Subject: Robot arm for our hire filling cells

We lease small aseptic filling cells to hospital pharmacies and trial manufacturers. We need a white six-axis robot arm with an electric gripper that picks 20 mm stoppers from a tray, sets them on vials, and can also lift a 30 mm vial. We expect to take 200 a year.

The arm must carry 4 kg at its tool flange and reach 505.8 mm from shoulder to wrist centre. It should turn at least 160 degrees either way round its base, move every axis at 150 degrees a second or faster, and repeat within 0.1 mm. Other tools must fit, so the flange follows ISO 9409-1-40-4-M6. We want a teaching button close to the tool.

Cells are washed down and gassed with hydrogen peroxide between batches. Arm and gripper should be sealed to IP65 and easy to wipe. No cable may show between deck and wrist; a short one to the gripper is acceptable.

The deck is already drilled. Four M8 bolts come up from below on a rectangle 120 mm wide and 90 mm deep. Two 6 mm pins, 126 mm apart, lie 41 mm behind the front bolts. The first axis stands midway across, 10 mm behind the front bolts, over the cable hole. The base has a space 170 by 240 mm. Our cabinet holds the six servo amplifiers: 200 V, 2 kVA in all.

Hirers are not gentle, and the cells travel. If the control fails to stop an axis, the arm must stop itself before its wiring tears. It must hold its position when power fails. After weeks unplugged, our fitter must be able to set its zero without a measuring instrument. Complete with gripper and base it may weigh 33 kg, so that two people can lift it in.

This is a premium product. Reliability comes before price, but we will compare offers.

**Design reasoning**

**What 4 kg at full stretch asks**

The worst static case is the arm held level. The payload alone loads the shoulder with 4 kg x 9.81 x (0.506 + 0.186) m = 27.2 N m. With links, drives and gripper I estimate 79 N m at the shoulder, 39 at the elbow, and 12.9 at both forearm roll and wrist bend. These need testing on a weighed arm.

Repeatability sets the gearing. One arcminute of lost motion at the shoulder moves the flange 692 mm x 0.00029 = 0.2 mm, twice the allowance. An ordinary planetary gearbox has that much backlash, so all six joints get strain wave reducers.

**A cranked arm with its tool in the middle**

The shoulder sits 230 mm above the foot's underside. The lower arm is 250 mm long, and the wrist centre lies 255 mm along the forearm and 20 mm aside. The reach is 250 + √(255² + 20²) = 505.8 mm.

The lower arm starts on one side of the turret and crosses to the other side of the elbow. This brings forearm and tool back into the plane of the swivel axis. A fork at the shoulder would also do that, but it needs a second bearing and a second sealed seam.

**Hollow drives, so that no cable shows**

A solid servo motor beside each reducer, joined by a belt, is the cheap layout. At the elbow it would measure 90 + 60 = 150 mm across before any wall, and the belt sheds dust. I put a frameless motor in line with a hollow reducer instead, inside links about 100 mm across. Wires pass through the middle in a plain acetal sleeve, 15 mm bore in joints 1 to 3 and 10 mm in joints 4 to 6.

There are two frames of drive. The large motor gives 0.7 N m. Through 120:1, where this type takes 121 motor turns for one of the joint, and at an assumed 75% efficiency, that makes 64 N m, enough for swivel and elbow but not for the shoulder's 79. The shoulder therefore has a size 25 cup reducer at 160:1: 0.7 x 160 x 0.75 = 84 N m. The small frame gives 14 N m at wrist bend and flange roll. Forearm roll has a longer motor and a size 20 flat cup at 50:1, for 17 N m.

The motor ratings add up to 1,250 W, against the cabinet's 2 kVA. Every shaft carries a spring-applied brake. At the shoulder it must hold 79 / 160 = 0.49 N m and is rated at 1.3.

**Passing the torque into aluminium**

Twelve M4 screws on a 58 mm circle join the shoulder's output to the turret. At 6 kN each and a friction of 0.12 they hold 12 x 6,000 x 0.12 x 0.029 = 250 N m. The motor's peak is 150, and I estimate 208 in an emergency stop. A hard steel ring under the heads keeps them from sinking into the casting. The lower arm's side has twelve M3 screws on an 89 mm circle: at the same stress 12 x 3,400 x 0.12 x 0.0445 = 218 N m, too near 208, so the dowel's share must be calculated.

**Stopping an axis that the control has lost**

At every joint but forearm roll, a steel lug dowelled to the reducer runs in a groove of the next link. It meets a urethane buffer 2 degrees past the limit. At the shoulder, peak torque gives 150 / 0.0445 = 3.4 kN. A lug would foul its own buffers over the swivel's full turn, so there it pushes a loose dog, and the dog meets the buffers.

Flange roll could travel a turn and a half, but a stop for that needs further loose pieces in one of the smallest joints. The brief sets no travel for it, so it turns 120 degrees each way and takes the wrist bend's lug, groove and buffers. Lug, buffers and margins need 98 degrees of the circle besides the 240 of travel, which leaves 22 for the wall between the groove's ends. The cranked fingers do not repeat after half a turn, but half a turn of forearm roll with the wrist bent the other way turns the tool just as half a turn of the flange would. So it still reaches every grip.

Forearm roll travels a turn and a half, and so far I leave it to the controller. It would push harder on the same small buffer: 39 / 0.032 = 1.2 kN on 6 x 5.5 mm is 37 MPa, against 29 at the shoulder.

**Wires that twist instead of bending**

Two harnesses meet behind the elbow's cover. Each is tied at both sides of every joint that it passes and twists between the ties. Forearm roll is the hardest case: 270 degrees over 235 mm is 1,150 degrees a metre. If only the 102 mm sleeve takes the twist, it is 2,650, so this needs a life test. The bundle is 5.6 mm thick in the 10 mm bore here and fills 31% of it, which leaves the wires free to move.

The connector points down, over the deck's cable hole. The tool's lines end in a collar behind the flange, which also carries the teaching button and an M8 socket for the gripper's short cable.

**Keeping peroxide out**

At each joint a double-lip FKM seal sits in one link's mouth and runs on the nickel-plated rim of the reducer, or at the shoulder on that of the motor housing. An O-ring closes the other side. Six covers give access to plugs and ties. Their silicone gaskets are squeezed from 1.5 to 1 mm, with shim rings as stops, so a fitter cannot crush them.

**Making 200 a year**

Milled from solid, the lower arm would start as a block of 175 x 108 x 355 mm, about 18 kg, and no cutter would reach all of its inside. Die-casting tools are too dear for 200 sets. The five links are therefore sand-cast in A356 round cores, heat-treated, milled at seats and seams, and painted. Four have walls of 6 to 9 mm; the forearm is nearly solid round its cable tunnel. The covers are investment-cast with 4 mm walls.

Housings, bearing plates and shafts are turned steel, because their bearing fits must not loosen as the motors warm up. Foot and adapter plate are 316 stainless. The plate, 154 x 216 x 16 mm, takes the deck's bolts from below and the foot's from above. Reducers, motors, brakes, seals, bearings, connectors and the gripper's mechanism are bought.

**Fingers for stoppers and vials**

The fingers are printed in nylon powder, because their cranked shape would need several milling set-ups. Their noses meet a 19 mm stopper flange after 4 mm of travel. Claws behind them meet a 30 mm vial after 5.7 mm of the 6 available, so a vial half a millimetre under size would slip.

**Assembly and service**

Each drive is built on the bench and screwed into its link as a unit. The links are then joined from the foot upwards, wired, closed and leak-tested. The swivel's encoder board is out of a hand's reach, so a short lead brings its plugs to the turret's cover. Two plug housings in the wrist are too wide for the sleeve and go on after threading.

Each seam has a flute in both halves. At zero, a plain pin drops into the pair, which is 3.2 mm wide. For forearm roll the fitter must also look behind a cover, to see that the harness lies untwisted.

**Check against the brief**

- Reach: met, 505.8 mm.
- Payload: not shown yet for 4 kg at the flange face. The shoulder holds 79 of 84 N m and the wrist 12.9 of 14, too close for estimates; if the weighed arm needs more, a stronger motor or reducer must go in. The swivel's bearing takes those 79 N m as tilt, and its rating is still to be checked. With the gripper on, the load's centre may lie only 1.1 / (4 x 9.81) = 0.028 m beyond the flange. At the fingertips, 422 mm from the wrist axis, 4 kg alone would need 16.6 N m against 14, so the gripper is for stoppers and vials only.
- Swivel: met, 180 degrees each way.
- Speed: met by rating; the slowest axis makes 180 degrees a second. At rated torque and 150 degrees a second the shoulder takes 84 x 2.62 / 0.75 = 293 W from its 300 W motor, so speed under full load is to be tested. At full speed most axes cannot sustain their rated torque.
- Repeatability: to be tested.
- Tool flange: met. Its outside is 80 mm across, not the standard's 50, and a tool that locates on the rim would not fit that, so a step 50 mm across stands 6 mm proud of its face. A tool's own rim may reach no further down. The step costs the wrist 4 x 9.81 x 0.006 = 0.24 N m, which the 12.9 includes. The gripper's adapter is 12 mm thick and recessed over the step, so that no gap stays open round it. The gripper's mount is only 6 mm thick in return, so the gripper sits no further out.
- Teaching button: met, in the collar. Deck pattern: met, M8 threads at 120 x 90 mm with the front pair 10 mm before the axis, pin holes 126 mm apart and 31 mm behind it. Base space: met, 154 x 216 of 170 x 240 mm.
- Stoppers: met, with 2 mm of travel a jaw left. Vials: to be tested, as only 0.3 mm of travel a jaw is left on a 30 mm vial to build up the grip, and the nylon fingers bend. The claws need longer tips, which meet the vial sooner.
- Supply: to be tested, as 1,250 W of motors at rated load must leave room in 2 kVA for losses and power factor. The control must not call for peak power on all axes at once.
- IP65: to be tested on the arm, above all at the wrist cover's square end. Missed on the gripper, whose jaw guide is open; its case's two O-rings also need a water test.
- Peroxide: to be tested, above all on the printed fingers.
- Easy to wipe: partly missed. Cover screws sit in open 6.5 mm wells that need a brush.
- Hidden cables: met.
- Stopping itself: not shown yet on five axes. At the elbow 113 / 0.042 = 2.7 kN on 6 x 14 mm is 32 MPa; what the urethane bears must be established, and a blow at full speed tested. Missed on forearm roll. A buffer is changed after a blow at speed.
- Holding without power: met by brake rating; forearm roll, the hardest case, needs 12.9 / 50 = 0.26 of 0.6 N m.
- Setting zero: met, with a pin. How closely is to be tested: 0.05 mm of play at the shoulder's flute, 54 mm from the axis, is 0.6 mm at the flange.
- Mass: met by estimate, 29.2 kg; to be weighed.
- Reliability and travel: not shown. The life of gearing and seals, and the shocks that brakes and bearings take on the road, have to be worked out.
- Price: not costed.

One casting risk remains. The wrist cover's screw bosses are heavy spots in the wrist housing and are cast against iron chills. The first castings must be sectioned there and at the two unchilled corners of the cover's square end.

**What has to be done next**

The model below still lacks these four changes. All four hold up its release.

1. Forearm roll: cut its travel to less than a turn, as the brief sets none, and fit a lug, groove and buffers. A buffer that bears its harder push, and the travel that this leaves, have to be worked out. Forearm roll can then no longer make up everywhere for flange roll's short travel, so the grips that the cell needs must be checked against both.
2. Gripper: order it with a sealed jaw guide, such as bellows round the jaws. What that takes from travel and grip has to be tested, as vials leave little to spare.
3. Cover screws: close all 21 wells with soft silicone plugs, which a fitter must then pull to open a cover. The covers are curved, so each well has its own depth and a slanting rim. What is left for a plug above the 3 mm screw heads has to be worked out, and a well that is too shallow needs a lower seat.
4. Claws: lengthen their tips toward the vial. Tips 1 mm longer would meet a 30 mm vial after 4.7 mm of travel; how much the bending fingers need has to be tested.

design.py (build123d, millimetres) builds the pieces and their assembly, and ends with product, the parts list, where each made piece names the folder of its shop programs. Its other words: bodies: what moves as one, the first standing still; joins: how the copies of a body hold; joints: a tree, each at 0 in the pose drawn; stops: copies that meet at the end of a range; couples: gears, screws, belts and cables; followers: pushed along until they touch; order: each copy with the way it comes from, and how far; show: about six seconds of the product at work; stands: false if it is held, hung or bolted down; mounted: what a wall, door or bench holds; pushed: stays until it is moved on; yearly: how many are made in a year; spec: the ratings, loads, sizes and flows of such a product; drives: what moves each axis; tools: tool points with their payload; unit: two parts of one bought reducer or screw; harnesses: wires and cables with their ends, holds and runs, cut to length; tolerances: datums, sizes and fits that matter, by piece. Part 1 of 3:

FILE: design.py
"""Six-axis cleanroom arm, 4 kg at 505.8 mm, with an electric gripper, on its adapter plate."""

import functools
import math
from bisect import bisect
from itertools import accumulate
from types import SimpleNamespace as Sizes

from build123d import *


# ---------------------------------------------------------------- axes
# Each link is drawn with the arm straight up: Z along it, X along the bending axes, Y forward.
PLATE_T = 16
SHOULDER_HEIGHT = 230
LOWER_ARM_LENGTH = 250
ELBOW_OFFSET = 20
FOREARM_LENGTH = 255
FLANGE_DISTANCE = 180
POSE = (0, 22.5, -69.5, 50, -96, -14)

BASE = Pos(0, 0, PLATE_T)
TURRET = BASE * Rot(0, 0, POSE[0])
LOWER_ARM = TURRET * Pos(0, 0, SHOULDER_HEIGHT) * Rot(-POSE[1], 0, 0)
ELBOW = LOWER_ARM * Pos(0, 0, LOWER_ARM_LENGTH) * Rot(POSE[2], 0, 0)
FOREARM = ELBOW * Pos(0, -ELBOW_OFFSET, FOREARM_LENGTH) * Rot(0, 0, POSE[3])
WRIST = FOREARM * Rot(POSE[4], 0, 0)
TOOL = WRIST * Pos(0, 0, FLANGE_DISTANCE) * Rot(0, 0, POSE[5])

X, Y, Z = Vector(1, 0, 0), Vector(0, 1, 0), Vector(0, 0, 1)
FLIP = Rot(180, 0, 0)
PITCH = {3: 0.5, 4: 0.7, 6: 1, 8: 1.25, 10: 0.75, 12: 0.75}  # M10 and M12 are the fine threads of panel parts
CLEARANCE = {3: 3.4, 4: 4.5}
LEAD_IN = 0.5
PILOT_PLAY = 0.03
PRESS = 0.02
SQUEEZED = 0.8  # what is left of an O-ring's cord
GLUE_GAP = 0.04


def facing(origin, out, across=None):
    """A place on a face: Z points out of it."""
    return Plane(origin, x_dir=across, z_dir=out).location


def polar(radius, angle):
    return (radius * math.cos(math.radians(angle)), radius * math.sin(math.radians(angle)))


def circle_of(pcd, count, start=0):
    return [polar(pcd / 2, start + 360 * k / count) for k in range(count)]


def holes(kind, d, depth, face, spots):
    """Like holes in one face. kind: drill, tap, ream, sink (d across the face), or seat (a counterbore whose floor is the face)."""
    return Sizes(kind=kind, d=d, depth=depth, face=face, spots=spots)


# ---------------------------------------------------------------- drives
# Heights run along the joint's axis from the reducer's back face: the output is above, the motor below.
# A hat reducer stands on its flexspline and turns its circular spline; a cup reducer does the opposite, and is slimmer for its torque.
LARGE = Sizes(
    name="Large", size=20, kind="hat", d=90, rim=19, pcd=84, screws=12, screw_length=30, dowel_length=28, own=(),
    body=19, body_d=90, out_d=70, out=29, out_pcd=62, out_screw=3, out_length=12, boss=0, screw_ring=0, o_ring=53, cam_d=48, cam=(12, 22),
    shaft_seal=(22, 28, 4), motor_seal=(28, 37, 4), flange=5, can_d=75, can_floor=-29, can_back=-38.5, plate_d=71, plate_t=4, hub_d=52, puller_pcd=62,
    stator_d=68, gap_d=42, stator=(-26, -6), amps=1.6, rotor_seat=28, bearing=(25, 37, 7), race_d=28.8, lip_d=33,
    shaft_d=24, shaft_bore=20, ring_seat=23, brake_d=56, brake_back=-52.5, stud=20, sleeve_d=18, sleeve_bore=15, sleeve_head=24, sleeve_flange=31,
    groove=6, buffer=14.5, lug_angle=-30, lug_arc=25, lug_screws=(-17, 17), lug_screw=12, lug_pins=(-8.5, 8.5), lug_dowel=(4, 12))
SMALL = Sizes(
    name="Small", size=14, kind="hat", d=70, rim=16, pcd=64, screws=8, screw_length=25, dowel_length=24, own=(),
    body=16, body_d=70, out_d=50, out=24, out_pcd=44, out_screw=3, out_length=12, boss=0, screw_ring=0, o_ring=37.5, cam_d=34, cam=(10, 18),
    shaft_seal=(15, 21, 3), motor_seal=(20, 26, 4), flange=4, can_d=56, can_floor=-24, can_back=-31.5, plate_d=53, plate_t=3, hub_d=38, puller_pcd=45,
    stator_d=50, gap_d=30, stator=(-21, -5), amps=0.8, rotor_seat=19.5, bearing=(17, 26, 5), race_d=20.2, lip_d=23,
    shaft_d=16, shaft_bore=13, ring_seat=15, brake_d=50, brake_back=-43.5, stud=18, sleeve_d=12, sleeve_bore=10, sleeve_head=18, sleeve_flange=24,
    groove=6, buffer=6, lug_angle=-22.5, lug_arc=16, lug_screws=(0,), lug_screw=12, lug_pins=(-10.5, 10.5), lug_dowel=(3, 10))
LARGE.frame, SMALL.frame = LARGE, SMALL

# Shoulder and forearm roll carry more than their frame's reducer does, and the elbow has a taller stop. They share all pieces with their frame but those under "own".
# The shoulder's crossed rollers run on a circle of 66, for 156 N m of tilt.
GEARING = ("motor housing", "bearing plate", "motor shaft", "cable sleeve", "flexspline", "wave generator", "circular spline", "reducer screw", "dowel")
FIXINGS = ("output screw", "screw ring", "stop lug", "lug screw")
SHOULDER = Sizes(**vars(LARGE) | dict(
    name="Shoulder", size=25, kind="cup", d=95, pcd=89, rim=18, screw_length=35, dowel_length=32, flange=11, hub_d=66, puller_pcd=55, cam_d=61,
    body=44.5, body_d=82, out_d=66, out=47, out_pcd=58, out_screw=4, out_length=14, screw_ring=10, o_ring=48, groove=20, buffer=20, lug_screw=25,
    own=(*GEARING, *FIXINGS, "output O-ring", "rim O-ring", "rotary seal", "stop buffer")))
ELBOW_DRIVE = Sizes(**vars(LARGE) | dict(name="Elbow", out_length=20, boss=7, screw_ring=8, groove=15, lug_screw=20, own=FIXINGS))
ROLL = Sizes(**vars(SMALL) | dict(
    name="Roll", size=20, kind="flat cup", rim=25, screw_length=35, dowel_length=32, hub_d=51, cam_d=48, cam=(4.5, 11), body=25, out=31, groove=0,
    stator=(-32.5, -10.5), amps=1.3, can_floor=-35.5, can_back=-43, brake_back=-55, own=(*GEARING, "stator", "rotor", "output screw")))
SEAM = 1
SEAL_WALL, SEAL_WIDTH = 2.5, 4
RIM_PLAY, HEAD_ROOM = 1.5, 4
RIM_CORD, RIM_GLAND, RIM_RING_DEPTH = 2.5, 3, 3.2  # the O-ring that shuts the gap round a drive: cord, groove's width, its middle under the seam
PILOT_DEPTH, HUB_HEIGHT = 2, 2.5
BULKHEAD, SCREW_RING_T = 6, 1.52
SEAT_RING = 12
DOWEL_D, DOWEL_DEPTH = 4, 5
BEARING_LIP, SNAP_T, SNAP_WIDTH, SNAP_DEPTH, SNAP_PLAY = 1.5, 1.2, 2, 0.6, 0.05  # the front bearing is shut in between a lip and a snap ring
SLEEVE_FLANGE_T, SLEEVE_RECESS, NOSE_GAP = 1.5, 1.6, 2.5
GUIDE_D, GUIDE_LENGTH, GUIDE_PLAY, GUIDE_GAP = 23, 4.5, 0.3, 1  # the bush that carries the sleeve's tail
LUG_WIDTH, LUG_PLAY, LUG_NOTCH, LUG_NOTCH_DEPTH, LUG_SLIP = 6, 0.5, 6.4, 3.5, 0.03
GROOVE_WIDTH, BUFFER_ARC, BUFFER_DRAFT, STOP_MARGIN = 7.94, 20, 1, 2
DOG_WIDTH, DOG_GROOVE, TOWER_ARC = 7.4, 15, 14
FLUTE_D, FLUTE_DEPTH, FLUTE_LENGTH = 3.2, 1.2, 3  # at each axis's zero, a gauge pin drops into the flutes at both sides of its seam
BOARD_D, BOARD_BORE, BOARD_T = 54, 20, 1.6
STANDOFF, STANDOFF_AF = 7, 5
BOARD_SPOTS = circle_of(42, 3)
ENCODER_D, ENCODER_T, ENCODER_LIP, ENCODER_GAP = 34.5, 4, 1.2, 1.3
POLE_PAIRS, POLE_WIDTH, TRACK_PITCH = 32, 1.5, 3.6  # the ring's master track; the nonius track lies inside it
MASTER_R = POLE_PAIRS * POLE_WIDTH / math.pi
MOTOR_SIDE, BRAKE_SIDE = 60, -60  # where the leads of stator and brake lie
LEAD_R, LEAD_HOLE, BRAKE_FLAT = 22, 5, 19
PLUG_R, PLUG_ANGLES = 17.5, (-36, 32)  # the bus's two sockets lie on the side of the cover

for drive in (LARGE, SMALL, SHOULDER, ELBOW_DRIVE, ROLL):
    crowded = drive.frame is SMALL  # there the output's dowel takes a screw's place
    drive.spots = circle_of(drive.pcd, drive.screws)
    drive.dowel_angle = 180 / drive.screws
    drive.dowel = [polar(drive.pcd / 2, drive.dowel_angle)]
    drive.out_spots = circle_of(drive.out_pcd, drive.screws, 180)[crowded:]
    drive.out_pin = circle_of(drive.out_pcd, 1, 180 if crowded else 180 + drive.dowel_angle)
    drive.floor = drive.rim + HEAD_ROOM
    drive.shelf = drive.out - PILOT_DEPTH if drive.body > drive.rim else drive.floor
    drive.back = drive.out + BULKHEAD
    drive.screw_seat = drive.back + drive.boss
    drive.pocket_d = drive.out_pcd + 3 * drive.out_screw
    drive.well_d = drive.out_pcd - 3 * drive.out_screw
    drive.board = drive.brake_back - STANDOFF - BOARD_T
    drive.ring_face = drive.brake_back - STANDOFF + ENCODER_GAP
    drive.tail = drive.ring_face + ENCODER_LIP
    drive.sleeve_end = drive.board - 1
    drive.plate_top = drive.cam[0] - 0.5
    drive.snap = drive.plate_top - drive.motor_seal[2] - 2
    drive.bearings = (drive.can_floor - drive.bearing[2], drive.snap - drive.bearing[2])
    drive.lug_r, drive.groove_r = drive.pcd / 2, drive.pcd / 2 - LUG_PLAY
    drive.lug_height = HEAD_ROOM + drive.groove - LUG_PLAY
    drive.lug_spots, drive.pin_spots = ([polar(drive.lug_r, angle) for angle in angles] for angles in (drive.lug_screws, drive.lug_pins))
    drive.case, drive.output = ("flexspline", "circular spline")[::1 if drive.kind == "hat" else -1]


def joint(number, name, drive, ratio, limits, speed, torque, motor, output, seam, out, leads, sunk, sense):
    """motor, output: (body, its frame, where the joint's centre lies in it). seam: its place along out. sunk: how deep the drive sits in its link."""
    mouth = sunk - drive.flange
    seat, flange = (facing(Vector(link[2]) + out * (seam - SEAM / 2 - mouth), out, leads) for link in (motor, output))
    return Sizes(number=number, name=name, drive=drive, ratio=ratio, limits=limits, speed=speed, torque=torque, sense=sense, mouth=mouth, sunk=sunk,
                 motor_body=motor[0], output_body=output[0], seat=seat, flange=flange, at=motor[1] * seat, out_at=output[1] * flange, buffers=[])


# Torques are the gearing's limits for mean and for repeated peak torque, or what the motor gives through it where that is less
J1 = joint(1, "swivel", LARGE, 120, (-180, 180), 200, (64, 113), ("turret", TURRET, (0, 0, 0)), ("base", BASE, (0, 0, 0)), -42, -Z, X, 18, -1)
J2 = joint(2, "shoulder", SHOULDER, 160, (-95, 135), 180, (84, 150), ("lower arm", LOWER_ARM, (0, 0, 0)), ("turret", TURRET, (0, 0, SHOULDER_HEIGHT)), -4, X, Z, 6, -1)
J3 = joint(3, "elbow", ELBOW_DRIVE, 120, (-155, 60), 225, (64, 113), ("elbow housing", ELBOW, (0, 0, 0)), ("lower arm", LOWER_ARM, (0, 0, LOWER_ARM_LENGTH)), 40, X, Z, 18, 1)
J4 = joint(4, "forearm roll", ROLL, 50, (-270, 270), 700, (17, 39), ("elbow housing", ELBOW, (0, -ELBOW_OFFSET, FOREARM_LENGTH)), ("forearm", FOREARM, (0, 0, 0)), -105, Z, -X, 22, 1)
J5 = joint(5, "wrist bend", SMALL, 80, (-120, 120), 500, (14, 30), ("wrist", WRIST, (0, 0, 0)), ("forearm", FOREARM, (0, 0, 0)), 22, X, Z, 15, 1)
J6 = joint(6, "flange roll", SMALL, 80, (-120, 120), 350, (14, 30), ("wrist", WRIST, (0, 0, FLANGE_DISTANCE)), ("tool", TOOL, (0, 0, 0)), -46, Z, -X, 15, 1)
JOINTS = (J1, J2, J3, J4, J5, J6)
LARGE_JOINTS, SMALL_JOINTS, STOPPED_JOINTS = JOINTS[:3], JOINTS[3:], (J1, J2, J3, J5, J6)
LARGE_HATS, SMALL_HATS = (J1, J3), (J5, J6)

# A steel lug, dowelled to the reducer, runs in a groove of the next link, and meets a urethane buffer just past each limit
# The swivel travels a whole turn: its lug carries a loose dog along, which meets the buffers in a deeper groove
# Forearm roll travels a turn and a half, and the controller limits it.
DOG_ANGLE, DOG_FLOAT = LARGE.lug_angle + 180, J1.limits[1] - 180 + STOP_MARGIN + LARGE.lug_arc + TOWER_ARC
for j in STOPPED_JOINTS:
    drive = j.drive
    low, high = sorted(drive.lug_angle + j.sense * limit for limit in j.limits)
    travel = (DOG_ANGLE - DOG_FLOAT, DOG_ANGLE + DOG_FLOAT) if j is J1 else (low - STOP_MARGIN, high + STOP_MARGIN)
    nose = math.degrees(math.asin(LUG_WIDTH / 2 / drive.lug_r))
    nested = math.degrees(math.sqrt(((GROOVE_WIDTH - LUG_WIDTH) / 2) ** 2 - LUG_PLAY ** 2) / drive.lug_r)
    j.buffers = [end + side * (drive.lug_arc + nose + BUFFER_ARC / 2) for end, side in zip(travel, (-1, 1))]
    j.groove_ends = [middle + side * (BUFFER_ARC / 2 - nested) for middle, side in zip(j.buffers, (-1, 1))]
    j.groove_floor = drive.floor + drive.groove + DOG_GROOVE * (j is J1)

# ---------------------------------------------------------------- skins
# A row is one section, square to the XZ plane: from (x, z) to (x, z), its half widths behind and in front,
# its fullness at either end (2 is an ellipse), and how far along it is widest.
TURRET_ROWS = (
    (-59, 42.5, 59, 42.5, 59, 59, 2, 2, 0.5), (-59, 96, 59, 96, 59, 59, 2, 2, 0.5), (-59, 114, 60, 110, 59, 54, 2, 2, 0.5),
    (-56, 129, 67, 126, 58, 40, 2, 2.3, 0.5), (-46, 140, 73, 148, 57, 33, 2, 2.8, 0.55), (-15, 152, 74, 178, 55, 42, 2, 3.1, 0.6),
    (6, 164, 74, 215, 54, 52, 2, 3.1, 0.6), (11, 172, 72, 260, 54, 54, 2, 2.8, 0.55), (9, 175, 58, 281, 54, 54, 2, 2.2, 0.5),
    (4, 176, 28, 284, 54, 54, 2, 2, 0.5), (-3.5, 176, -3.5, 284, 54, 54, 2, 2, 0.5))
LOWER_ARM_ROWS = (
    (-4.5, -54, -4.5, 54, 54, 54, 2, 2, 0.5), (-34, -55, -9, 54, 54, 54, 2, 2, 0.5), (-64, -53, -12, 56, 54, 54, 2.2, 2, 0.55),
    (-84, -34, -13, 59, 54, 53, 2.8, 2.2, 0.6), (-87, 20, -11, 68, 53, 48, 3.4, 2.8, 0.6), (-86, 70, -9, 84, 53, 41, 3.4, 3.3, 0.6),
    (-82, 110, -6, 98, 53, 35, 3.4, 3.5, 0.6), (-64, 131, 3, 106, 51, 31, 3.4, 3.5, 0.55), (-28, 144, 30, 116, 48, 26, 3.5, 3.5, 0.5),
    (6, 157, 62, 130, 47, 22, 3.5, 3.2, 0.5), (25, 172, 84, 158, 46, 25, 3.5, 3, 0.5), (41, 189, 88, 195, 47, 42, 3.2, 3, 0.5),
    (49, 197, 88, 245, 50, 50, 2.4, 3, 0.55), (48, 199, 84, 283, 50, 50, 2, 2.5, 0.55), (45, 200, 66, 299, 50, 50, 2, 2, 0.5),
    (40.5, 200, 40.5, 300, 50, 50, 2, 2, 0.5))
ELBOW_ROWS = (
    (39.5, -50, 39.5, 50, 50, 50, 2, 2, 0.5), (26, -51, 26, 58, 51, 51, 2, 2, 0.47), (12, -52, 12, 84, 52, 52, 2, 2.1, 0.39),
    (-2, -52, -2, 106, 52, 52, 2, 2.1, 0.35), (-22, -51, -22, 106, 51, 51, 2, 2.1, 0.35), (-43, -49, -43, 104, 49, 49, 2, 2.1, 0.35),
    (-58, -40, -58, 95, 40, 40, 2, 2.1, 0.35), (-67, -20, -67, 72, 23, 23, 2, 2.1, 0.35), (-69, 10, -69, 34, 6, 6, 2, 2, 0.4))
FOREARM_ROWS = (
    (-42, -104.5, 42, -104.5, 42, 42, 2, 2, 0.5), (-42, -94, 42, -94, 42, 42, 2, 2, 0.5), (-36, -83, 44, -84, 39, 39, 2, 2.1, 0.5),
    (-12, -65, 54, -67, 31, 31, 2, 2.3, 0.55), (16, -55, 62, -42, 31, 31, 2, 2.6, 0.6), (27, -48, 64, -8, 40, 40, 2, 2.6, 0.6),
    (28, -44, 61, 29, 43, 43, 2, 2.4, 0.55), (26, -43, 45, 42, 43, 43, 2, 2, 0.5), (22.5, -43, 22.5, 43, 43, 43, 2, 2, 0.5))
WRIST_ROWS = (
    (21.5, -43, 21.5, 43, 43, 43, 2, 2, 0.5), (-24, -50, 16, 43, 43, 43, 2, 2, 0.53), (-52, -49, 14, 44, 42, 42, 2.2, 2, 0.55),
    (-65, -30, 14, 46, 42, 42, 2.8, 2.4, 0.55), (-66, 14, 18, 49, 41, 41, 3.3, 2.4, 0.5), (-65, 50, 30, 54, 41, 41, 3.3, 2, 0.48),
    (-55, 70, 39, 64, 41, 41, 2.9, 2, 0.5), (-45, 87, 41, 83, 41, 41, 2.4, 2, 0.5), (-41, 104, 41, 104, 41, 41, 2, 2, 0.5),
    (-41, 133.5, 41, 133.5, 41, 41, 2, 2, 0.5))
ELBOW_LEAN = Rot(11, 0, 0)
BARREL_D, BARREL_END, BARREL_SHOULDER, BARREL_DOME = 84, 149.5, 70, 48
TURRET_WALL, LOWER_ARM_WALL, ELBOW_WALL, WRIST_WALL, COVER_WALL = 9, 8, 7, 6, 4
COLUMN_D = 118
CHANNEL_WIDTH, CHANNEL = 24, ((32, 165), (32, 172), (40, 172), (54.5, 187), (54.5, 206), (62, 206), (62, 165))  # cable way up to the shoulder
TUNNEL_WIDTH, TUNNEL = 18, ((-10, -84.5), (30, -84.5), (42, -66), (42, -44), (33, -44), (26, -58), (14, -62), (-10, -71))  # cable way in the forearm
SEAM_RADII = (COLUMN_D / 2, LOWER_ARM_ROWS[0][4], ELBOW_ROWS[0][4], BARREL_D / 2, WRIST_ROWS[0][4], WRIST_ROWS[-1][4])
for j, radius, angle in zip(JOINTS, SEAM_RADII, (270, 270, 280, 180, 70, 150)):  # the zeroing flutes lie on the far side
    j.flute = polar(radius - FLUTE_DEPTH + FLUTE_D / 2, angle)

# ---------------------------------------------------------------- covers
RIM_T, BOSS_D, BOSS_DEPTH, WEB_WIDTH, SCREW_SEAT = 5, 11, 12, 7, 3
GASKET_T, GASKET_GAP, SPACER_D = 1.5, 1, 6  # the screws draw each cover down on shim rings that sit in its gasket
BAR_WIDTH, BAR_T, LONG_BAR, SHORT_BAR = 8, 1.52, 52, 36  # tie bars, between their holes
STOCK = 2


def cover(name, frame, side, face, screws, window, slot, bar, bar_at, earths=(), webbed=(), step=None):
    """side, face: the way it looks along X, and where its seat lies. screws, earths: (y, z). window: z and diameter of the round opening;
    slot: where the opening's tail ends (y, z). webbed: the screws whose bosses a web joins to the wall. step: z of a square end, and the way to the cover from there."""
    seat = facing((face, 0, 0), X * side, Y)
    flat = lambda y, z: (y, z * side)
    spots, earths = [flat(*s) for s in screws], [flat(*s) for s in earths]
    bar_spots = [flat(bar_at[0] + way * bar / 2, bar_at[1]) for way in (-1, 1)]
    head = seat * Pos(0, 0, GASKET_GAP + SCREW_SEAT)
    return Sizes(name=name, frame=frame, side=side, face=face, seat=seat, spots=spots, step=step, bar=bar, bar_at=seat * Pos(flat(*bar_at)),
                 window=flat(0, window[0]), window_d=window[1], slot=flat(*slot), head=head, bar_spots=bar_spots, earths=earths, webs=[spots[k] for k in webbed],
                 tapped=[holes("tap", 3, 7, seat, spots + bar_spots + earths)], drilled=[holes("seat", 6.5, 38, head, spots), holes("drill", 3.4, 4, head, spots)])


TURRET_COVER = cover("Turret", TURRET, 1, 61, [(-34, 153), (19, 153), (-31, 256), (31, 256)], (SHOULDER_HEIGHT, 66), (0, 158), SHORT_BAR, (0, 176),
                     earths=[(-29, 190)], step=(138, 1))
SHOULDER_COVER = cover("Shoulder", LOWER_ARM, -1, -44, [(-45, 73), (32, 73), (-22, -41), (22, -41)], (0, 80), (0, 96), LONG_BAR, (0, 58), earths=[(-34, 96)], webbed=[1])
HEAD_COVER = cover("Lower arm", LOWER_ARM, 1, 75, [(-29, 162), (14, 162), (-28, 279), (28, 279)], (LOWER_ARM_LENGTH, 66), (0, 180), SHORT_BAR, (0, 190))
ELBOW_COVER = cover("Elbow", ELBOW, -1, -43, [(-46, 37), (3, -42), (27, 48)], (0, 68), (-12, 66), LONG_BAR, (-11.5, 62), earths=[(-40, 6), (37, 14)], webbed=[2])
FOREARM_COVER = cover("Forearm", FOREARM, 1, 47, [(-31, -17), (31, -17), (0, 34.5)], (0, 48), (0, -42), SHORT_BAR, (0, -32),
                      earths=[(30, 8)], webbed=[0, 1], step=(-62, 1))
WRIST_COVER = cover("Wrist", WRIST, -1, -34, [(-33, 50), (33, 50), (0, -43)], (0, 62), (0, 54), LONG_BAR, (0, 37), earths=[(25, 66)], step=(82, -1))
COVERS = (TURRET_COVER, SHOULDER_COVER, HEAD_COVER, ELBOW_COVER, FOREARM_COVER, WRIST_COVER)

TONGUE_WIDTH, TONGUE_ROOT, TONGUE_BEND, TONGUE_LENGTH, SLOTS_ASIDE = 5, 5.5, 1.6, 10, -13  # on the long tie bar
TERMINAL_T, LOCK_WASHER_T = 0.8, 0.5  # on the earth screws
NECK_PLUG_HEIGHTS = (25, 14.5, 10, 9, 10, 14.5, 25)  # each lies level with the low side of its bore, so that it drains
ELBOW_COVER.bar_at *= Rot(0, 0, 180)

# ---------------------------------------------------------------- foot and plate
PLATE_WIDTH, PLATE_STRETCH, PLATE_EDGE, PLATE_BORE = 154, 62, 2, 95
DECK_GASKET_WIDTH, DECK_GASKET_T = 5, 3
FOOT_D, FOOT_RIM, FOOT_TOP_D, FOOT_HEIGHT, FOOT_NECK = 150, 8, 122, 30, 112
FOOT_ROOM, CONNECTOR_PLATE_D, CONNECTOR_PLATE_T, CONNECTOR_RECESS = 70, 94, 7.94, 1.5
FOOT_RING, FOOT_CORD, FOOT_GLAND, CONNECTOR_RING, CONNECTOR_CORD = 104, 3, 4, 74, 2  # O-rings
FOOT_EARTH, FOOT_BAR_Y, POST = (14, -21), 12.4, 5  # the earth screw and the tie bar on the connector plate, and the height of a short standoff
FOOT_BAR_SPOTS = [(side * LONG_BAR / 2, FOOT_BAR_Y) for side in (-1, 1)]
FOOT_BOLTS, BOLT_RECESS = circle_of(136, 4, 45), 14
FOOT_PINS, PIN_NOTCH, PIN_NOTCH_HEIGHT = circle_of(142, 2, 90), 6.1, 12
RING_TOP_D, RING_HEIGHT = 119, 11.5
CONNECTOR_D, CONNECTOR_FLANGE, CONNECTOR_NOSE, CONNECTOR_REAR, BASE_PINS = 28, 36, 9, 9, 48
CONNECTOR_SCREWS, CONNECTOR_PLATE_SCREWS = circle_of(41, 4, 45), circle_of(85, 4, 45)
DECK_BOLTS, DECK_PINS = [(x, y) for x in (-60, 60) for y in (10, -80)], [(x, -PLATE_STRETCH / 2) for x in (-63, 63)]
RATING_ARC, RATING_HEIGHT, RATING_T, RATING_Z, RATING_ANGLE = 76, 46, 0.46, 44, -82
PLATE_HOLES = [holes("tap", 8, 10, Pos(), FOOT_BOLTS), holes("ream", 6 - PRESS, 9, Pos(), FOOT_PINS)]
DECK_HOLES = [holes(kind, d, 9, Pos(0, 0, -PLATE_T) * FLIP, [(x, -y) for x, y in spots]) for kind, d, spots in (("tap", 8, DECK_BOLTS), ("ream", 6, DECK_PINS))]
FOOT_TOP_HOLES = [holes("drill", 9, FOOT_RIM, Pos(0, 0, FOOT_RIM), FOOT_BOLTS)]
FOOT_UNDER_HOLES = [holes("tap", 3, 5.5, Pos(0, 0, CONNECTOR_RECESS) * FLIP, CONNECTOR_PLATE_SCREWS)]
CONNECTOR_HOLES = [holes("tap", 3, 4.5, FLIP, CONNECTOR_SCREWS), holes("drill", 3.4, CONNECTOR_PLATE_T, FLIP, CONNECTOR_PLATE_SCREWS)]
EARTH_HOLES = [holes("tap", 3, 4.8, Pos(0, 0, CONNECTOR_PLATE_T), [FOOT_EARTH, *FOOT_BAR_SPOTS])]

# ---------------------------------------------------------------- collar, flange and gripper; z = 0 is the flange's face round its step
COLLAR_D, COLLAR_BORE = 82, 64
FLANGE_D, FLANGE_LIP, FLANGE_T = 80, 5, 14
FLANGE_STEP_D, FLANGE_STEP, FLANGE_HOLLOW_D, FLANGE_WEB = 50, 6, 54, 8  # tools sit on the step; the hollow behind it saves its weight
FLANGE_SCREWS = circle_of(71.5, 6)
FLANGE_RING, FLANGE_CORD, FLANGE_RING_Z = 61.6, 1.5, -10
ISO_BOLTS, ISO_PIN, ISO_RECESS, ISO_DEPTH = circle_of(40, 4, 45), circle_of(40, 1), 25, 6  # ISO 9409-1-40-4-M6
PORT_R, PORT_Z, BUTTON_ANGLE, SOCKET_ANGLE = 39.5, -20.5, 160, 30
BUTTON_AT = Rot(0, 0, BUTTON_ANGLE) * facing((PORT_R, 0, PORT_Z), X, Y)
SOCKET_AT = Rot(0, 0, SOCKET_ANGLE) * facing((PORT_R, 0, PORT_Z), X, Y)
TOOL_BOARD_R, TOOL_BOARD_EDGE = 31.3, -11.5
CLIP_ANGLE, CLIP_BORE, CLIP_T, CLIP_WIDTH, CLIP_REACH = 112.5, 2.5, 0.8, 6, 6.5  # the clip that holds the harness in the collar
CLIP_SPOT, COLLAR_EARTH = polar(27.5, CLIP_ANGLE), polar(26.5, 67.5)  # the earth screw's tip keeps clear of the stop lug
TOOL_BOARD_SPOTS, TOOL_PLUGS = [(-22.5, -15.5), (22.5, -15.5)], (0, 12, -11)
COLLAR_FLOOR = J6.flange.position.Z + SMALL.back
ADAPTER_D, ADAPTER_T, ADAPTER_SPIGOT, ADAPTER_BORE = 76, 12, 4, 16
STEP_ROOM, STEP_PLAY = 0.25, 0.05  # round and above the flange's step, so that the adapter closes on the face outside it
MOUNT_D, MOUNT_T, MOUNT_PLUG, MOUNT_SPIGOT = 78, 6, 12, 3
MOUNT_SCREWS = circle_of(64, 4, 180)[:3]  # none under the inlet
CASE_X, CASE_Y, CASE_WALL, CASE_R, CASE_LENGTH = 50.8, 50.8, 3, 6, 130
CASE_START = ADAPTER_T + MOUNT_T
CASE_END = CASE_START + CASE_LENGTH
CASE_PLAY, CASE_SCREW_Y, GRIPPER_SCREW_Z, GRIPPER_LENGTH = 0.3, 11, 122, 88
MOUNT_RING_Z, GRIPPER_RING_Z, CASE_CORD, CASE_GLAND = CASE_START + 9.2, -36, 2, 2.8  # two O-rings shut the case inboard of its screws
CASE_FACES = [facing((side * CASE_X / 2, 0, 0), X * side, Y * side) for side in (-1, 1)]
GRIPPER_SPOTS = [(y, GRIPPER_SCREW_Z) for y in (-CASE_SCREW_Y, CASE_SCREW_Y)]
MOUNT_SPOTS = [(y, CASE_START + 5) for y in (-CASE_SCREW_Y, CASE_SCREW_Y)]
MOUNT_FACES = [CASE_FACES[1], facing((0, -CASE_Y / 2, 0), -Y, X)]
INLET_AT = facing((0, CASE_Y / 2, 36), Y, -X)
SOCKET_HEAD, INLET_WASHER, PLUG_LENGTHS = 4, 2, (28, 34)
JAW_X, JAW_Y, JAW_HEIGHT, JAW_OPEN, JAW_STROKE = 20, 8, 16, 9, 6
FINGER_X, FINGER_Y, FINGER_ROOT, FINGER_GAP, FINGER_SCREW_Z = 46, 19, 23, 1, 10
BLADE = ((-14, 14), (23, 14), (23, 33), (-13, 69), (-18, 64), (-15, 44), (-8, 35))
BLADE_Y, NOSE_ANGLE, NOSE_LENGTH, NOSE_T = 14, 45, 36, 7
STOPPER_D, STOPPER_STROKE = 19, 4  # the flange of a 20 mm stopper, ISO 8362-2, and the jaw's travel at which the noses meet it
BUSH_D, BUSH_FLANGE, BUSH_LENGTH = 6, 10, 6.5
CLAW_WIDTH, CLAW_LENGTH, CLAW_T, CLAW_TIP = 20, 18, 4, 3

COLLAR_HOLES = [holes("tap", 3, 6.5, Pos(0, 0, -FLANGE_LIP), FLANGE_SCREWS)]
COLLAR_FLOOR_T = SMALL.back - SMALL.floor
COLLAR_FLOOR_HOLES = [holes("tap", 3, COLLAR_FLOOR_T, Pos(0, 0, COLLAR_FLOOR - COLLAR_FLOOR_T) * FLIP, [(x, -y) for x, y in (*TOOL_BOARD_SPOTS, CLIP_SPOT, COLLAR_EARTH)])]
BUTTON_HOLES = [holes("seat", 17, 2, BUTTON_AT, [(0, 0)]), holes("tap", 12, 8.5, BUTTON_AT, [(0, 0)])]
SOCKET_HOLES = [holes("seat", 14, 2, SOCKET_AT, [(0, 0)]), holes("tap", 10, 8.5, SOCKET_AT, [(0, 0)])]
STEP_TOP = Pos(0, 0, FLANGE_STEP)
FLANGE_HOLES = [holes("tap", 6, 8, STEP_TOP, ISO_BOLTS), holes("ream", 6, 7, STEP_TOP, ISO_PIN), holes("drill", 3.4, FLANGE_LIP, Pos(), FLANGE_SCREWS), holes("sink", 6.9, 0, Pos(), FLANGE_SCREWS)]
ADAPTER_TOP = Pos(0, 0, ADAPTER_T)
ADAPTER_HOLES = [holes("drill", 6.6, ADAPTER_T - FLANGE_STEP, ADAPTER_TOP, ISO_BOLTS), holes("sink", 13.6, 0, ADAPTER_TOP, ISO_BOLTS),
                 holes("ream", 6 - PRESS, ADAPTER_T - FLANGE_STEP + 1, ADAPTER_TOP, ISO_PIN), holes("tap", 4, 7, ADAPTER_TOP, MOUNT_SCREWS)]
MOUNT_SEAT = Pos(0, 0, CASE_START)
MOUNT_HOLES = [holes("drill", 4.5, MOUNT_T, MOUNT_SEAT, MOUNT_SCREWS), holes("sink", 9.1, 0, MOUNT_SEAT, MOUNT_SCREWS)]
MOUNT_SIDE_HOLES = [holes("tap", 3, 7, face * Pos(0, 0, -CASE_WALL - CASE_PLAY / 2), MOUNT_SPOTS) for face in MOUNT_FACES]
CASE_SCREWS = [(face, GRIPPER_SPOTS) for face in CASE_FACES] + [(face, MOUNT_SPOTS) for face in MOUNT_FACES]
CASE_HOLES = [*(holes(kind, d, CASE_WALL, face, spots) for face, spots in CASE_SCREWS for kind, d in (("drill", 3.4), ("sink", 6.9))),
              holes("tap", 10, CASE_WALL, INLET_AT, [(0, 0)])]


# ---------------------------------------------------------------- features that many pieces share
def turned(profile):
    """A solid of revolution about Z through (radius, z)."""
    with BuildPart() as part:
        with BuildSketch(Plane.XZ):
            Polygon(*profile, align=None)
        revolve(axis=Axis.Z)
    return part.part


def ring(outer, inner, z0, z1):
    return turned([(inner / 2, z0), (outer / 2, z0), (outer / 2, z1), (inner / 2, z1)])


def sector(radius, width, first, last, z0, z1):
    """Part of a ring about Z, from one angle to another."""
    with BuildPart() as part:
        with BuildSketch(Plane.XZ.rotated((0, 0, first))):
            with Locations((radius, z0)):
                Rectangle(width, z1 - z0, align=(Align.CENTER, Align.MIN))
        revolve(axis=Axis.Z, revolution_arc=last - first)
    return part.part


def slab(width, z0, z1):
    return Solid.make_box(width, width, z1 - z0, Plane((-width / 2, -width / 2, z0)))


def core_of(h):
    """Diameter and depth of the drill that makes a hole, or goes before its tap or reamer."""
    if h.kind == "tap":
        return round(h.d - PITCH[h.d] + 0.01, 1), h.depth + min(3 * PITCH[h.d], 2.5)
    return (round(h.d - 0.2, 1), h.depth + 1) if h.kind == "ream" else (h.d, h.depth + 0.5)


def drill(*patterns):
    """Cuts hole patterns into the part that is being built."""
    for h in patterns:
        r, (core, deep) = h.d / 2, core_of(h)
        point = [(core / 2, -deep), (0, -deep - 0.3 * core)]
        profile = {"seat": [(0, h.depth), (r, h.depth), (r, 0), (0, 0)], "sink": [(0, 0), (r, 0), (0, -r)], "drill": [(0, 0), (r, 0), *point]}
        tool = turned(profile.get(h.kind, [(0, 0), (r, 0), (r, -h.depth), (core / 2, -h.depth), *point]))
        add([h.face * Pos(spot) * tool for spot in h.spots], mode=Mode.SUBTRACT)


def quarter(middle, first, second, full, count=6):
    """A quarter of a superellipse about middle, from the tip of one half axis to the tip of the other."""
    fine = []
    for degree in range(91):
        c, s = map(abs, polar(1, degree))
        fine.append(middle + (first * c + second * s) * (c ** full + s ** full) ** (-1 / full))
    run = [0, *accumulate((q - p).length for p, q in zip(fine, fine[1:]))]
    spots = [(bisect(run, s := run[-1] * k / count) - 1, s) for k in range(count)]
    points = [fine[i] + (fine[i + 1] - fine[i]) * ((s - run[i]) / (run[i + 1] - run[i])) for i, s in spots]
    ways = [way.normalized() * (run[-1] / count) for way in (second, -first)]
    return Edge.make_spline([*points, fine[-1]], ways, parameters=list(range(count + 1)), scale=False)


def section(row):
    """The closed outline of one row."""
    xa, za, xb, zb, back, front, full_a, full_b, widest = row
    a, b = Vector(xa, 0, za), Vector(xb, 0, zb)
    middle = a + (b - a) * widest
    tips = [a - middle, Y * front, b - middle, Y * -back, a - middle]
    return Wire([quarter(middle, tips[k], tips[k + 1], full) for k, full in enumerate((full_a, full_b, full_b, full_a))])


def even(rows):
    """Rows at even steps, on curves that pass through the given ones and never overshoot them."""
    count = 54 if rows is LOWER_ARM_ROWS else 36  # the longest link takes more, so that its head stays round over the elbow's seal
    steps = [(math.dist(a[:2], b[:2]) + math.dist(a[2:4], b[2:4])) / 2 for a, b in zip(rows, rows[1:])]
    rates = [[(v - u) / h for u, v in zip(a, b)] for a, b, h in zip(rows, rows[1:], steps)]
    slopes = [rates[0], *([2 * p * q / (p + q) if p * q > 0 else 0 for p, q in zip(a, b)] for a, b in zip(rates, rates[1:])), rates[-1]]
    out = []
    for i in range(count):
        s, k = i * sum(steps) / (count - 1), 0
        while k < len(steps) - 1 and s > steps[k]:
            s, k = s - steps[k], k + 1
        t, h = s / steps[k], steps[k]
        out.append([(1 + 2 * t) * (1 - t) ** 2 * a + t * (1 - t) ** 2 * h * p + t * t * (3 - 2 * t) * b + t * t * (t - 1) * h * q
                    for a, b, p, q in zip(rows[k], rows[k + 1], slopes[k], slopes[k + 1])])
    return out


def inset(rows, wall):
    """The rows of the room inside a wall."""
    onward, across = Vector(rows[1][:2]) - Vector(rows[0][:2]), Vector(rows[0][2:4]) - Vector(rows[0][:2])
    out, hand = [], math.copysign(wall, across.cross(onward).Z)
    for k, row in enumerate(rows):
        before, after = rows[max(k - 1, 0)], rows[min(k + 1, len(rows) - 1)]
        ends = []
        for i, depth in ((0, hand), (2, -hand)):
            inward = Vector(after[i + 1] - before[i + 1], before[i] - after[i]).normalized() * depth
            ends += [row[i] + inward.X, row[i + 1] + inward.Y]
        if min(row[4:6]) > wall + 1:
            out.append([*ends, row[4] - wall, row[5] - wall, *row[6:]])
    return out


@functools.cache
def skin(rows, wall=0):
    """A link's smooth outer body, or with wall the room inside it."""
    return Solid.make_loft([section(row) for row in (inset(even(rows), wall) if wall else even(rows))])


def barrel(wall=0):
    """The elbow housing's barrel round the forearm's drive."""
    r = BARREL_D / 2 - wall
    with BuildPart() as part:
        with BuildSketch(Plane.YZ):
            with Locations((-ELBOW_OFFSET, BARREL_SHOULDER)):
                Ellipse(r, BARREL_DOME - wall)
                Rectangle(2 * r, BARREL_END - BARREL_SHOULDER, align=(Align.CENTER, Align.MIN))
                Rectangle(2 * r, 2 * BARREL_END, align=(Align.MAX, Align.CENTER), mode=Mode.SUBTRACT)
        revolve(axis=Axis((0, -ELBOW_OFFSET, 0), Z))
    return part.part


def zone(c, grow=0):
    """All that lies beyond a cover's seat, grown toward the link."""
    low, high = -400, 400
    if c.step:
        low, high = sorted((c.step[0] - c.step[1] * grow, 400 * c.step[1]))
    x = min(c.face - c.side * grow, c.face + c.side * (100 - grow))
    return Solid.make_box(100, 300, high - low, Plane((x, -150, low)))


def opening(c, above=1):
    """The window behind a cover: round over the drive, with a tail for the harness."""
    with BuildPart() as part:
        with BuildSketch(Plane(c.seat).offset(above)) as window:
            with Locations(c.window):
                Circle(c.window_d / 2)
            SlotCenterPoint((Vector(c.window) + Vector(c.slot)) / 2, c.slot, c.bar - 10)
        extrude(amount=-above - RIM_T - 1)
    return part.part


def bosses(c, z0, z1):
    return [c.seat * Pos(spot) * ring(BOSS_D, 0, z0, z1) for spot in c.spots]


def webs(c, z0, z1):
    """They run sideways from a boss into the cover's wall, so that the gasket rings that screw too."""
    return [c.seat * Solid.make_box(BOSS_D, WEB_WIDTH, z1 - z0, Plane((x - BOSS_D * (x < 0), y - WEB_WIDTH / 2, z0))) for x, y in c.webs]


def flute(j, output):
    """A link's half of the zeroing mark at a joint."""
    place, start = (j.flange, j.mouth + SEAM / 2) if output else (j.seat, j.mouth - FLUTE_LENGTH)
    with BuildPart() as mark:
        with BuildSketch(Plane(place).offset(start)):
            SlotCenterPoint(Vector(j.flute) * 1.02, j.flute, FLUTE_D)
        extrude(amount=FLUTE_LENGTH + SEAM / 2)
    return mark.part


def seat_bore(j):
    """The stepped bore that takes a drive's motor housing, with the groove of its O-ring."""
    d, middle = j.drive, j.mouth - RIM_RING_DEPTH
    r, bottom, wide, gland = d.can_d / 2, -d.flange - SEAT_RING - 1, (d.d + RIM_PLAY) / 2, d.d / 2 + SQUEEZED * RIM_CORD
    low, high = middle - RIM_GLAND / 2, middle + RIM_GLAND / 2
    return j.seat * turned([(0, bottom), (r, bottom), (r, -d.flange - LEAD_IN), (r + LEAD_IN, -d.flange), (wide, -d.flange),
                            (wide, low), (gland, low), (gland, high), (wide, high), (wide, j.mouth), (0, j.mouth)])


def seat_holes(j):
    face = j.seat * Pos(0, 0, -j.drive.flange)
    return [holes("tap", 3, 7.5, face, j.drive.spots), holes("ream", DOWEL_D - PRESS, DOWEL_DEPTH + 0.5, face, j.drive.dowel)]


def output_profile(j):
    """Seal seat, room for the reducer, pilot and sleeve seat, from the mouth inward."""
    d, mouth = j.drive, j.mouth + SEAM
    seal, wide, pilot, sleeve = d.d / 2 + SEAL_WALL, (d.d + RIM_PLAY) / 2, (d.out_d + PILOT_PLAY) / 2, d.sleeve_head / 2
    body = [((d.body_d + SEAM) / 2, z) for z in (d.floor, d.shelf) if d.body > d.rim]
    return [(seal + LEAD_IN, mouth), (seal, mouth + LEAD_IN), (seal, mouth + SEAL_WIDTH), (wide, mouth + SEAL_WIDTH), (wide, d.floor), *body,
            (pilot + LEAD_IN, d.shelf), (pilot, d.shelf + LEAD_IN), (pilot, d.out), (sleeve, d.out), (sleeve, d.back)]


def output_holes(j):
    """Screw holes and dowel hole, drilled from the mouth."""
    d, mirrored = j.drive, lambda spots: [(x, -y) for x, y in spots]
    face = j.flange * Pos(0, 0, d.out) * FLIP
    reamed = BULKHEAD + (-LEAD_IN if j is J2 else STOCK)  # the shoulder's wall lies as deep as a reamer reaches
    return [holes("drill", CLEARANCE[d.out_screw], BULKHEAD + d.boss, face, mirrored(d.out_spots)), holes("ream", 3 - PRESS, reamed, face, mirrored(d.out_pin))]


def stop_groove(j):
    """The way of the lug or the dog, from one buffer's back to the other's."""
    d = j.drive
    with BuildPart() as groove:
        add(sector(d.groove_r, GROOVE_WIDTH, *j.groove_ends, d.floor, j.groove_floor))
        with Locations(*(polar(d.groove_r, angle) for angle in j.groove_ends)):
            add(ring(GROOVE_WIDTH, 0, d.floor, j.groove_floor))
    return j.flange * groove.part


def seat_ring(j):
    """Solid metal round a drive's seat."""
    return j.seat * slab(j.drive.d + 22, -j.drive.flange - SEAT_RING, j.mouth + 6)


def bulkhead(j, behind):
    """Solid metal from a link's mouth to the wall that is screwed to the reducer's output."""
    return j.flange * slab(j.drive.d + 18, j.mouth - 6, j.drive.back + behind)


def screw_pad(j):
    """Metal cast on where the output screws' seat is milled."""
    return j.flange * ring(j.drive.pocket_d - 1, j.drive.well_d - 2 * STOCK, j.drive.back, j.drive.screw_seat + STOCK + 0.5)


def machine_seat(j):
    add([seat_bore(j), flute(j, False)], mode=Mode.SUBTRACT)
    drill(*seat_holes(j))


def machine_output(j, pocket=True):
    d, mouth = j.drive, j.mouth + SEAM
    well = [(d.well_d / 2, z) for z in (d.back, d.screw_seat) if d.boss]
    behind = [*well, (d.pocket_d / 2, d.screw_seat), (d.pocket_d / 2, d.back + 40), (0, d.back + 40)] if pocket else [(d.sleeve_head / 2, d.back + 3), (0, d.back + 3)]
    add([j.flange * turned([(0, mouth), *output_profile(j), *behind]), flute(j, True)], mode=Mode.SUBTRACT)
    drill(*output_holes(j))
    if j.buffers:
        add(stop_groove(j), mode=Mode.SUBTRACT)


def machine_cover_seat(c):
    add(zone(c), mode=Mode.SUBTRACT)
    drill(*c.tapped)


def leave_rims(*covers):
    """Takes each cover's rim and screw bosses out of the room that is being built, and opens its window."""
    for c in covers:
        add(zone(c, RIM_T), mode=Mode.SUBTRACT)
        add(opening(c, STOCK + 1))
        add(bosses(c, -BOSS_DEPTH, STOCK + 2), mode=Mode.SUBTRACT)


# ---------------------------------------------------------------- the five castings
# The fillets of R3 that the core boxes give the rooms' corners are left out
@functools.cache
def turret_room():
    with BuildPart() as room:
        add(skin(TURRET_ROWS, TURRET_WALL))
        add([seat_ring(J1), bulkhead(J2, RIM_T)], mode=Mode.SUBTRACT)
        leave_rims(TURRET_COVER)
        with BuildSketch(Plane.XZ) as way:
            Polygon(*CHANNEL[::-1], align=None)
            fillet(way.vertices(), 3)
        extrude(amount=CHANNEL_WIDTH / 2, both=True)
        add(screw_pad(J2), mode=Mode.SUBTRACT)
    return room.solids().sort_by(SortBy.VOLUME)[-1]


def make_turret():
    with BuildPart() as turret:
        add(skin(TURRET_ROWS))
        add(turret_room(), mode=Mode.SUBTRACT)
        machine_cover_seat(TURRET_COVER)
        machine_seat(J1)
        machine_output(J2)
    return turret.part


@functools.cache
def lower_arm_room():
    with BuildPart() as room:
        add(skin(LOWER_ARM_ROWS, LOWER_ARM_WALL))
        add([seat_ring(J2), bulkhead(J3, 2 * RIM_T)], mode=Mode.SUBTRACT)
        leave_rims(SHOULDER_COVER, HEAD_COVER)
        add(screw_pad(J3), mode=Mode.SUBTRACT)
    return room.solids().sort_by(SortBy.VOLUME)[-1]


def make_lower_arm():
    with BuildPart() as arm:
        add(skin(LOWER_ARM_ROWS))
        add(lower_arm_room(), mode=Mode.SUBTRACT)
        machine_cover_seat(SHOULDER_COVER)
        machine_cover_seat(HEAD_COVER)
        machine_seat(J2)
        machine_output(J3)
    return arm.part


@functools.cache
def elbow_skin(wall=0):
    with BuildPart() as body:
        add(ELBOW_LEAN * skin(ELBOW_ROWS, wall))
        add(barrel(wall))
    return body.part


@functools.cache
def elbow_room():
    with BuildPart() as room:
        add(elbow_skin(ELBOW_WALL))
        add([seat_ring(J3), seat_ring(J4)], mode=Mode.SUBTRACT)
        leave_rims(ELBOW_COVER)
    return room.solids().sort_by(SortBy.VOLUME)[-1]


def make_elbow_housing():
    with BuildPart() as housing:
        add(elbow_skin())
        add(elbow_room(), mode=Mode.SUBTRACT)
        machine_cover_seat(ELBOW_COVER)
        machine_seat(J3)
        machine_seat(J4)
    return housing.part


NECK_SEAT, NECK_DEPTH = J4.flange * Pos(0, 0, ROLL.out + 9.5), 32
NECK_HOLES = [holes("drill", 7.5, NECK_DEPTH - 0.3, NECK_SEAT * Pos(0, 0, NECK_DEPTH), ROLL.out_spots), holes("drill", 3.4, 4, NECK_SEAT, ROLL.out_spots), holes("sink", 6.9, 0, NECK_SEAT, ROLL.out_spots)]


@functools.cache
def forearm_room():
    with BuildPart() as room:
        with BuildSketch(Plane.XZ) as way:
            Polygon(*TUNNEL, align=None)
            fillet(way.vertices(), 3)
        extrude(amount=TUNNEL_WIDTH / 2 + 0.5, both=True)
        add(opening(FOREARM_COVER, STOCK + 1))
    return room.part


def make_forearm():
    with BuildPart() as forearm:
        add(skin(FOREARM_ROWS))
        add(forearm_room(), mode=Mode.SUBTRACT)
        machine_cover_seat(FOREARM_COVER)
        machine_output(J4, pocket=False)
        drill(*NECK_HOLES)
        machine_output(J5)
    return forearm.part


@functools.cache
def wrist_room():
    with BuildPart() as room:
        add(skin(WRIST_ROWS, WRIST_WALL))
        add([seat_ring(J5), seat_ring(J6)], mode=Mode.SUBTRACT)
        leave_rims(WRIST_COVER)
    return room.solids().sort_by(SortBy.VOLUME)[-1]


def make_wrist_housing():
    with BuildPart() as housing:
        add(skin(WRIST_ROWS))
        add(wrist_room(), mode=Mode.SUBTRACT)
        machine_cover_seat(WRIST_COVER)
        machine_seat(J5)
        machine_seat(J6)
    return housing.part


# ---------------------------------------------------------------- covers and gaskets
def cover_room(c, inner, below=1):
    with BuildPart() as room:
        add(inner)
        add(Pos(-c.side * (GASKET_GAP + COVER_WALL + below), 0, 0) * zone(c, -GASKET_GAP - COVER_WALL), mode=Mode.INTERSECT)
        add(bosses(c, -below - 1, 60) + webs(c, -below - 1, 60), mode=Mode.SUBTRACT)
    return room.part


def cover_shell(c, rows, lean=Pos()):
    with BuildPart() as shell:
        add(lean * skin(rows))
        add(zone(c, -GASKET_GAP), mode=Mode.INTERSECT)
        add(cover_room(c, lean * skin(rows, COVER_WALL)), mode=Mode.SUBTRACT)
        drill(*c.drilled)
    return shell.part


def gasket(c, shell):
    """Cut to the cover's rim, and squeezed by a third. Its holes grip the shim rings."""
    rim = shell.faces().filter_by(Plane.YZ).sort_by(SortBy.AREA).filter_by(lambda f: abs(f.center().X - c.face) < GASKET_T)[-1]
    with BuildPart() as sheet:
        extrude(Pos(-c.side * (GASKET_GAP + GASKET_T) / 2, 0, 0) * rim, GASKET_T, dir=X * c.side)
        drill(holes("drill", SPACER_D - 0.2, 2 * GASKET_T, c.seat * Pos(0, 0, GASKET_T), c.spots))
    return sheet.part


def step_seat(c):
    """Where the strip at a cover's square end lies: Z points to the cover."""
    return facing((0, 0, c.step[0] + c.step[1] * (GASKET_GAP - GASKET_T) / 2), Z * c.step[1], X)


def step_gasket(c, shell):
    """Bonded to the link's step, it fills the slit at the cover's square end."""
    end = shell.faces().filter_by(Plane.XY).sort_by(Axis.Z)[0 if c.step[1] > 0 else -1]
    with BuildPart() as strip:
        extrude(Pos(0, 0, step_seat(c).position.Z - end.center().Z) * end, GASKET_T, dir=Z * c.step[1])
        extrude(strip.faces().filter_by(Plane.YZ).sort_by(SortBy.AREA)[-1], GASKET_GAP, dir=X * -c.side)
    return strip.part


@functools.cache
def make_turret_cover():
    return cover_shell(TURRET_COVER, TURRET_ROWS)


@functools.cache
def make_shoulder_cover():
    return cover_shell(SHOULDER_COVER, LOWER_ARM_ROWS)


@functools.cache
def make_lower_arm_cover():
    return cover_shell(HEAD_COVER, LOWER_ARM_ROWS)


@functools.cache
def make_elbow_cover():
    return cover_shell(ELBOW_COVER, ELBOW_ROWS, ELBOW_LEAN)


@functools.cache
def make_forearm_cover():
    return cover_shell(FOREARM_COVER, FOREARM_ROWS)


@functools.cache
def make_wrist_cover():
    return cover_shell(WRIST_COVER, WRIST_ROWS)


def make_turret_gasket():
    return gasket(TURRET_COVER, make_turret_cover())


def make_shoulder_gasket():
    return gasket(SHOULDER_COVER, make_shoulder_cover())


def make_lower_arm_gasket():
    return gasket(HEAD_COVER, make_lower_arm_cover())


def make_elbow_gasket():
    return gasket(ELBOW_COVER, make_elbow_cover())


def make_forearm_gasket():
    return gasket(FOREARM_COVER, make_forearm_cover())

def make_wrist_gasket():
    return gasket(WRIST_COVER, make_wrist_cover())


def make_turret_step_gasket():
    return step_gasket(TURRET_COVER, make_turret_cover())


def make_forearm_step_gasket():
    return step_gasket(FOREARM_COVER, make_forearm_cover())


def make_wrist_step_gasket():
    return step_gasket(WRIST_COVER, make_wrist_cover())


def tie_bar_outline(pitch):
    """A harness that crosses the bar is tied through its two slots."""
    with BuildSketch() as outline:
        SlotCenterToCenter(pitch, BAR_WIDTH)
        with GridLocations(pitch, 0, 2, 1):
            Circle(1.7, mode=Mode.SUBTRACT)
        with Locations((SLOTS_ASIDE * (pitch == LONG_BAR), 0)), GridLocations(7.5, 0, 2, 1):
            RectangleRounded(3, 4, 0.8, mode=Mode.SUBTRACT)
    return outline.sketch


def tongue_outline(length):
    """A stem down from the origin, with a head that keeps the cable tie on."""
    with BuildSketch() as outline:
        Rectangle(TONGUE_WIDTH, length, align=(Align.CENTER, Align.MAX))
        with Locations((0, -length)):
            RectangleRounded(TONGUE_WIDTH + 4, 2.5, 1, align=(Align.CENTER, Align.MIN))
    return outline.sketch


def make_long_tie_bar():
    """The harness dives past it into the link, tied to the bent tongue."""
    with BuildPart() as bar:
        with BuildSketch():
            add(tie_bar_outline(LONG_BAR))
            Rectangle(TONGUE_WIDTH, TONGUE_ROOT, align=(Align.CENTER, Align.MAX))
        extrude(amount=BAR_T)
        revolve(bar.faces().sort_by(Axis.Y)[0], Axis((0, -TONGUE_ROOT, -TONGUE_BEND), X), 90)
        extrude(facing((0, -TONGUE_ROOT - TONGUE_BEND, -TONGUE_BEND), -Y, X) * tongue_outline(TONGUE_LENGTH), BAR_T)
    return bar.part


def make_short_tie_bar():
    with BuildPart() as bar:
        extrude(tie_bar_outline(SHORT_BAR), BAR_T)
    return bar.part


# ---------------------------------------------------------------- foot
def plate_edge(width, height):
    """A band along the edge of the adapter plate's underside."""
    with BuildPart() as band:
        with BuildSketch(Plane.XY.offset(-PLATE_T)):
            SlotCenterPoint((0, -PLATE_STRETCH / 2), (0, 0), PLATE_WIDTH)
            SlotCenterPoint((0, -PLATE_STRETCH / 2), (0, 0), PLATE_WIDTH - 2 * width, mode=Mode.SUBTRACT)
        extrude(amount=height)
    return band.part


def make_deck_gasket():
    """Self-adhesive. It lies outside all holes of plate and deck, and is squeezed until the plate stands on the deck."""
    return plate_edge(DECK_GASKET_WIDTH, DECK_GASKET_T)


def make_adapter_plate():
    with BuildPart() as plate:
        with BuildSketch():
            SlotCenterPoint((0, -PLATE_STRETCH / 2), (0, 0), PLATE_WIDTH)
        extrude(amount=-PLATE_T)
        fillet(plate.edges().group_by(Axis.Z)[-1], PLATE_EDGE)
        Hole(PLATE_BORE / 2)  # the connector plate hangs in it, over the deck's cable hole
        add(ring(FOOT_RING + FOOT_CORD + FOOT_GLAND, FOOT_RING + FOOT_CORD - FOOT_GLAND, -SQUEEZED * FOOT_CORD, 0), mode=Mode.SUBTRACT)
        add(plate_edge(DECK_GASKET_WIDTH, SQUEEZED * DECK_GASKET_T), mode=Mode.SUBTRACT)
        drill(*PLATE_HOLES, *DECK_HOLES)
    return plate.part


def foot_profile():
    inside = [(r, J1.flange.position.Z - w) for r, w in output_profile(J1)]
    top, ceiling, recess = inside[0][1], inside[-1][1], CONNECTOR_PLATE_D / 2 + 0.25
    ledge, upper = CONNECTOR_RECESS + SQUEEZED * CONNECTOR_CORD, CONNECTOR_RING / 2 + CONNECTOR_CORD
    return [*inside, (FOOT_ROOM / 2, ceiling), (FOOT_ROOM / 2, ledge), (upper, ledge), (upper, CONNECTOR_RECESS), (recess, CONNECTOR_RECESS), (recess, 0),
            (FOOT_D / 2 - LEAD_IN, 0), (FOOT_D / 2, LEAD_IN), (FOOT_D / 2, FOOT_RIM), (FOOT_D / 2 - 1, FOOT_RIM + 4), (FOOT_TOP_D / 2, FOOT_HEIGHT),
            (FOOT_NECK / 2, FOOT_HEIGHT), (FOOT_NECK / 2, top - LEAD_IN), (FOOT_NECK / 2 - LEAD_IN, top)]


def make_foot():
    with BuildPart() as foot:
        add(turned(foot_profile()))
        for floor, spots, width, height in ((FOOT_RIM, FOOT_BOLTS, BOLT_RECESS, FOOT_HEIGHT), (0, FOOT_PINS, PIN_NOTCH, PIN_NOTCH_HEIGHT)):
            with BuildSketch(Plane.XY.offset(floor)):
                for spot in spots:
                    SlotCenterPoint(Vector(spot) * 1.1, spot, width)
            extrude(amount=height, mode=Mode.SUBTRACT)
        add(J1.flange * sector(LARGE.groove_r, GROOVE_WIDTH, 0, 360, LARGE.floor, LARGE.floor + LARGE.groove), mode=Mode.SUBTRACT)
        add(stop_groove(J1), mode=Mode.SUBTRACT)
        drill(*FOOT_TOP_HOLES, *FOOT_UNDER_HOLES, *output_holes(J1))
    return foot.part


def base_ring_profile():
    bore = FOOT_NECK / 2 - 2 * PRESS
    return [(bore + LEAD_IN, 0), (FOOT_TOP_D / 2, 0), (RING_TOP_D / 2, RING_HEIGHT), (bore, RING_HEIGHT), (bore, LEAD_IN)]


def make_base_ring():
    """It is pressed on with its flute over the foot's rear dowel notch."""
    with BuildPart() as base_ring:
        add(turned(base_ring_profile()))
        add(Pos(0, 0, -FOOT_HEIGHT) * flute(J1, True), mode=Mode.SUBTRACT)
    return base_ring.part


def make_connector_plate():
    with BuildPart() as plate:
        with BuildSketch():
            Circle(CONNECTOR_PLATE_D / 2)
            Circle(CONNECTOR_D / 2 + 0.25, mode=Mode.SUBTRACT)
        extrude(amount=CONNECTOR_PLATE_T)
        drill(*CONNECTOR_HOLES, *EARTH_HOLES)
    return plate.part


def make_rating_plate():
    with BuildPart() as plate:
        with BuildSketch(Plane.XZ):
            with Locations((COLUMN_D / 2 + GLUE_GAP, 0)):
                Rectangle(RATING_T, RATING_HEIGHT, align=Align.MIN)
        revolve(axis=Axis.Z, revolution_arc=RATING_ARC)
    return plate.part
